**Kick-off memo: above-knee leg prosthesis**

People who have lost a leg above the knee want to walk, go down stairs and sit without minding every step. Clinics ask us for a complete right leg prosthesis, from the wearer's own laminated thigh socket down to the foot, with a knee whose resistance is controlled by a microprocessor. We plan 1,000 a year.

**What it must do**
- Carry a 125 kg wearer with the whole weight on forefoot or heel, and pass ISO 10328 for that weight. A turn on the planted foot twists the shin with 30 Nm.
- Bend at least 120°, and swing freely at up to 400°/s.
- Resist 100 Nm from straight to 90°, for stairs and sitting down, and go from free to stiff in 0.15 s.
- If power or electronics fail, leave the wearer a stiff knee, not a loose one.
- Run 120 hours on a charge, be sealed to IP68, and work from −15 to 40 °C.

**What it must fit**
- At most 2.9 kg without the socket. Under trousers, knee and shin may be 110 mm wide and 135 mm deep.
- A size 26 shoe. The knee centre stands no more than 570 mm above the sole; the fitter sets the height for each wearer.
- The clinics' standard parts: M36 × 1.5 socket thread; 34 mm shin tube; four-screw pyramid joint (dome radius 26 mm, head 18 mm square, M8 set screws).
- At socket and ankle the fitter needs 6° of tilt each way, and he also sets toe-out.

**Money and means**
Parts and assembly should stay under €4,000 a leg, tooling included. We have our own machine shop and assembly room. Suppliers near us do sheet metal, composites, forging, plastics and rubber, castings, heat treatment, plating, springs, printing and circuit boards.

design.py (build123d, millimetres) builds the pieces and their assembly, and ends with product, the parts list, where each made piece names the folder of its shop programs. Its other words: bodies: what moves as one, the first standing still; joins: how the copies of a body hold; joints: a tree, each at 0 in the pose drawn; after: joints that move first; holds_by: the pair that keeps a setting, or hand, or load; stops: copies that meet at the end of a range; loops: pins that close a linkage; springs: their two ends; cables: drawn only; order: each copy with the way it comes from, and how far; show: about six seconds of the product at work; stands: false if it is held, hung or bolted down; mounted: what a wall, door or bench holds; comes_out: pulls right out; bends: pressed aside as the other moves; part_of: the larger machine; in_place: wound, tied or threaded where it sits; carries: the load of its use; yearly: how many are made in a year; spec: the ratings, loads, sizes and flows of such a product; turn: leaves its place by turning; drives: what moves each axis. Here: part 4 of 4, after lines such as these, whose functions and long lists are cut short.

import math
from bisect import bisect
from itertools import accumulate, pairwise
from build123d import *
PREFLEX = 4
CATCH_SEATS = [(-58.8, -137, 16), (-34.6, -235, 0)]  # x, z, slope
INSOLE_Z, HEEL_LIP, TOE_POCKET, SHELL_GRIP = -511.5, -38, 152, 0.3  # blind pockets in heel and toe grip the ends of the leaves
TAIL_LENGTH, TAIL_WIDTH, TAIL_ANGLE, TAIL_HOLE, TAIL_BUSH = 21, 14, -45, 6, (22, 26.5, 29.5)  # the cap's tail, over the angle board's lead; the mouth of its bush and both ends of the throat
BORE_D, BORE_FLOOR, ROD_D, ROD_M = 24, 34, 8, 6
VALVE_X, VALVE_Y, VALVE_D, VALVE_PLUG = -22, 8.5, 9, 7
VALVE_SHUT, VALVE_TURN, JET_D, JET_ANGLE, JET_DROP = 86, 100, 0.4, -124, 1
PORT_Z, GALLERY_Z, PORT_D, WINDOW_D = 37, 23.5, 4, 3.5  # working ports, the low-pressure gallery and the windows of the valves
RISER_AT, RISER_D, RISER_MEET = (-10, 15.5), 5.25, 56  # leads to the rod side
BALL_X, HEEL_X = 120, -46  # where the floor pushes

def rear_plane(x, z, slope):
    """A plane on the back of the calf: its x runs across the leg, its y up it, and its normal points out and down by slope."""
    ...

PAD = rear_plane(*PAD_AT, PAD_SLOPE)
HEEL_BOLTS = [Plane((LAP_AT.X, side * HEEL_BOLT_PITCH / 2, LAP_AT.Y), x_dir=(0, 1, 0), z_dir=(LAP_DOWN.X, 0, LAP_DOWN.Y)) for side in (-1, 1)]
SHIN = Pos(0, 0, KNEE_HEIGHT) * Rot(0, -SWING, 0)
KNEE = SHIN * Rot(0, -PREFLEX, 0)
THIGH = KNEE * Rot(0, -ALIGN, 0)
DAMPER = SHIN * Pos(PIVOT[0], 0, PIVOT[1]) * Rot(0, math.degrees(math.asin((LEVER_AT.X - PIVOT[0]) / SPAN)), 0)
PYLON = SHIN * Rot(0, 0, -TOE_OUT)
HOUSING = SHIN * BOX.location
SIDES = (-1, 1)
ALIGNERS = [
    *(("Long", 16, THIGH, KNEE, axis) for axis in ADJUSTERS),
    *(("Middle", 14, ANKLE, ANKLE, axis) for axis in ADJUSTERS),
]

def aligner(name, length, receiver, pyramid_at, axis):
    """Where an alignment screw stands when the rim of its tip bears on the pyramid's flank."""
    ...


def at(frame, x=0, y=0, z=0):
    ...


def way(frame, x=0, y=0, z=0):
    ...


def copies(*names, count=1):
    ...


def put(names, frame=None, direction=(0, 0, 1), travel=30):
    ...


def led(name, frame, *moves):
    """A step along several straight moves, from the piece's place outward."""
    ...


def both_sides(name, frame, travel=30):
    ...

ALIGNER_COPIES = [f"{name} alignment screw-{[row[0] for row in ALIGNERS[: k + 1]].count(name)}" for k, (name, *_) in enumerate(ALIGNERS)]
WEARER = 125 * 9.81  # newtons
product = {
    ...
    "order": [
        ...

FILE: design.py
        {"group": "pylon", "steps": [
            put("Ankle receiver-1"),
            put("Pylon seal-1", PYLON, travel=100),
            {"put": ["Strain gauges-1"], "in_place": "wound"},
            put("Gauge lead bush-1", PYLON, (0, 1, 0)),
            put("Pylon board-1", PYLON, travel=60),
            put("Pylon-1", PYLON, travel=100),
            put("Cross pin-1", PYLON, (0, -1, 0), 40),
            {"put": ["Yellow band-1"], "in_place": "wound"},
        ]},
        {"group": "plugged pylon", "steps": [put("@pylon"), put("@bung", PYLON, travel=50)]},  # the knee's lead hangs out of the neck
        {"group": "foot", "steps": [
            put(copies("Forefoot leaf", "Heel leaf")),
            *(put(copies(name, count=2), PYLON * HEEL_BOLTS[0].location) for name in ("Heel washer", "Heel screw")),
            *(put(names, PYLON * HEEL_BOLTS[0].location, (0, 0, -1)) for names in (copies("Heel washer", count=4)[2:], copies("Heel nut", count=2))),
            put("Heel wedge-1", PYLON, (0, 1, 0), 50),
            put("Foot adapter-1", PYLON, (1, 0, 0), 50),
            *(put(copies(name, count=2), PYLON, (-1, 0, 0)) for name in ("Foot washer", "Foot bolt")),
            {"put": ["Foot shell-1"], "in_place": "opened"},
            {"put": ["Sock-1"], "in_place": "opened"},
        ]},
        {"group": "socket adapter", "steps": [put("Socket receiver-1"), put("Socket anchor-1", THIGH), put("Clamp screw-1", THIGH, (1, 0, 0))]},
        put("Frame-1"),
        *both_sides("Needle bearing", SHIN),
        *(led(f"Pivot insert-{k + 1}", SHIN, (0, -side * 30, 0), (0, 0, 80), (-80, 0, 0)) for k, side in enumerate(SIDES)),
        put("Bumper-1", SHIN),
        put("@angle sensor", SHIN, (0, 1, 0)),
        led("Angle lead bush-1", SHIN, (0, -TAIL_BUSH[1], 0), (-80, 0, 0)),
        led("@battery", SHIN, (-4, 0, 0), (0, 0, 66), (-100, 0, 0)),
        put("Coil lead bush-1", SHIN * PAD.location),
        put("@charger", SHIN * PAD.location),
        put(copies("Cover screw", count=2), SHIN * PAD.location),
        # All six leads now hang out of the frame's back, where they are led into the open housing and plugged in
        put("@electronics", SHIN, (-1, 0, 0), 110),
        put(copies("Housing screw", count=2), SHIN, (1, 0, 0)),
        *(put(names, HOUSING, (0, 0, -1), 110) for names in ("Lid gasket-1", "@lid", copies("Lid screw", count=2))),
        led("@damper", SHIN, (0, 0, 24), (-16, 0, 18), (0, 0, 20), (-12, 0, 16), (-80, 0, 0)),
        *both_sides("Pivot pin", SHIN),
        *(led(f"Motor plug-{k + 1}", DAMPER, (0, 0, -7), (10, 0, 0), (0, 0, 50), (22, 0, 0), (0, -side * 15, 0), (0, 0, 130)) for k, side in enumerate(SIDES)),
        put("@head", SHIN, travel=60),
        put("@shaft", SHIN, (0, -1, 0), 80),
        put("Shaft screw-1", KNEE, travel=40),
        put("Upper pin-1", SHIN, (0, -1, 0), 60),
        put("Axis cap-1", SHIN, (0, -1, 0)),
        put("Clamp collar-1", SHIN, (0, 0, -1), 40),
        put("@plugged pylon", SHIN, (0, 0, -1), 70),
        put("Clamp screw-2", SHIN, (0, -1, 0)),
        {"put": ["Protector-1"], "in_place": "opened"},
        *(put(f"Catch-{k + 1}", SHIN * rear_plane(*seat).location) for k, seat in enumerate(CATCH_SEATS)),
        put("@foot", PYLON, (0, 0, -1), 50),
        put("@socket adapter", THIGH, travel=40),
        *(put(copy, aligner(*row)) for copy, row in zip(ALIGNER_COPIES, ALIGNERS)),
    ],
    "show": [
        {"move": {"flexion valve": 75}, "seconds": 0.3},
        {"move": {"knee": 12}, "seconds": 0.5},
        {"move": {"knee": -PREFLEX, "flexion valve": 0}, "seconds": 0.5},
        {"move": {"knee": 58, "balancer": 4.4}, "seconds": 0.8},
        {"move": {"knee": 0, "balancer": 0, "extension valve": 60}, "seconds": 0.8},
        {"move": {"knee": 120, "balancer": 4.9, "flexion valve": 50, "extension valve": 0}, "seconds": 1.7},
        {"move": {"knee": 0, "balancer": 0, "flexion valve": 0}, "seconds": 1.4},
    ],
    "carries": [{"on": ["Forefoot leaf-1", "Heel leaf-1"], "newtons": WEARER, "way": way(SHIN, z=1)}],
    "stands": False,
    "mounted": ["Socket anchor-1"],
    "part_of": "the wearer's own laminated thigh socket",
    "spec": {
        "grams": 2900,
        "volts": 3.6,
        "run_hours": 120,
        "ip": 68,
        # 160 bar on the 24 bore is 7.2 kN: 100 Nm on the 14 mm that are left of the lever at 75 degrees, on a stair
        # Further on the relief valve keeps it to that; the lever passes its dead centre at 99 degrees, when the wearer already sits
        # Beyond it the controller, which reads the knee's angle, swaps the two valves' parts
        "loads": [
            {"in": "Damper body-1", "bar": 160},
            *({"on": copy, "newtons": WEARER, "way": way(SHIN, z=1), "at": at(PYLON, x, 0, INSOLE_Z)} for copy, x in (("Forefoot leaf-1", BALL_X), ("Heel leaf-1", HEEL_X))),
        ],
        "flows": [
            {"of": "oil", "bar": 160, "in": at(DAMPER, z=BORE_FLOOR + 10), "out": at(DAMPER, VALVE_X, -VALVE_Y, GALLERY_Z), "open": {"flexion valve": 0}, "shut": {"flexion valve": VALVE_SHUT}, "bore": 3},
            {"of": "oil", "bar": 90, "in": at(DAMPER, *RISER_AT, RISER_MEET + 10), "out": at(DAMPER, VALVE_X, VALVE_Y, GALLERY_Z), "open": {"extension valve": 0}, "shut": {"extension valve": VALVE_SHUT}, "bore": 3},
        ],
    },
}
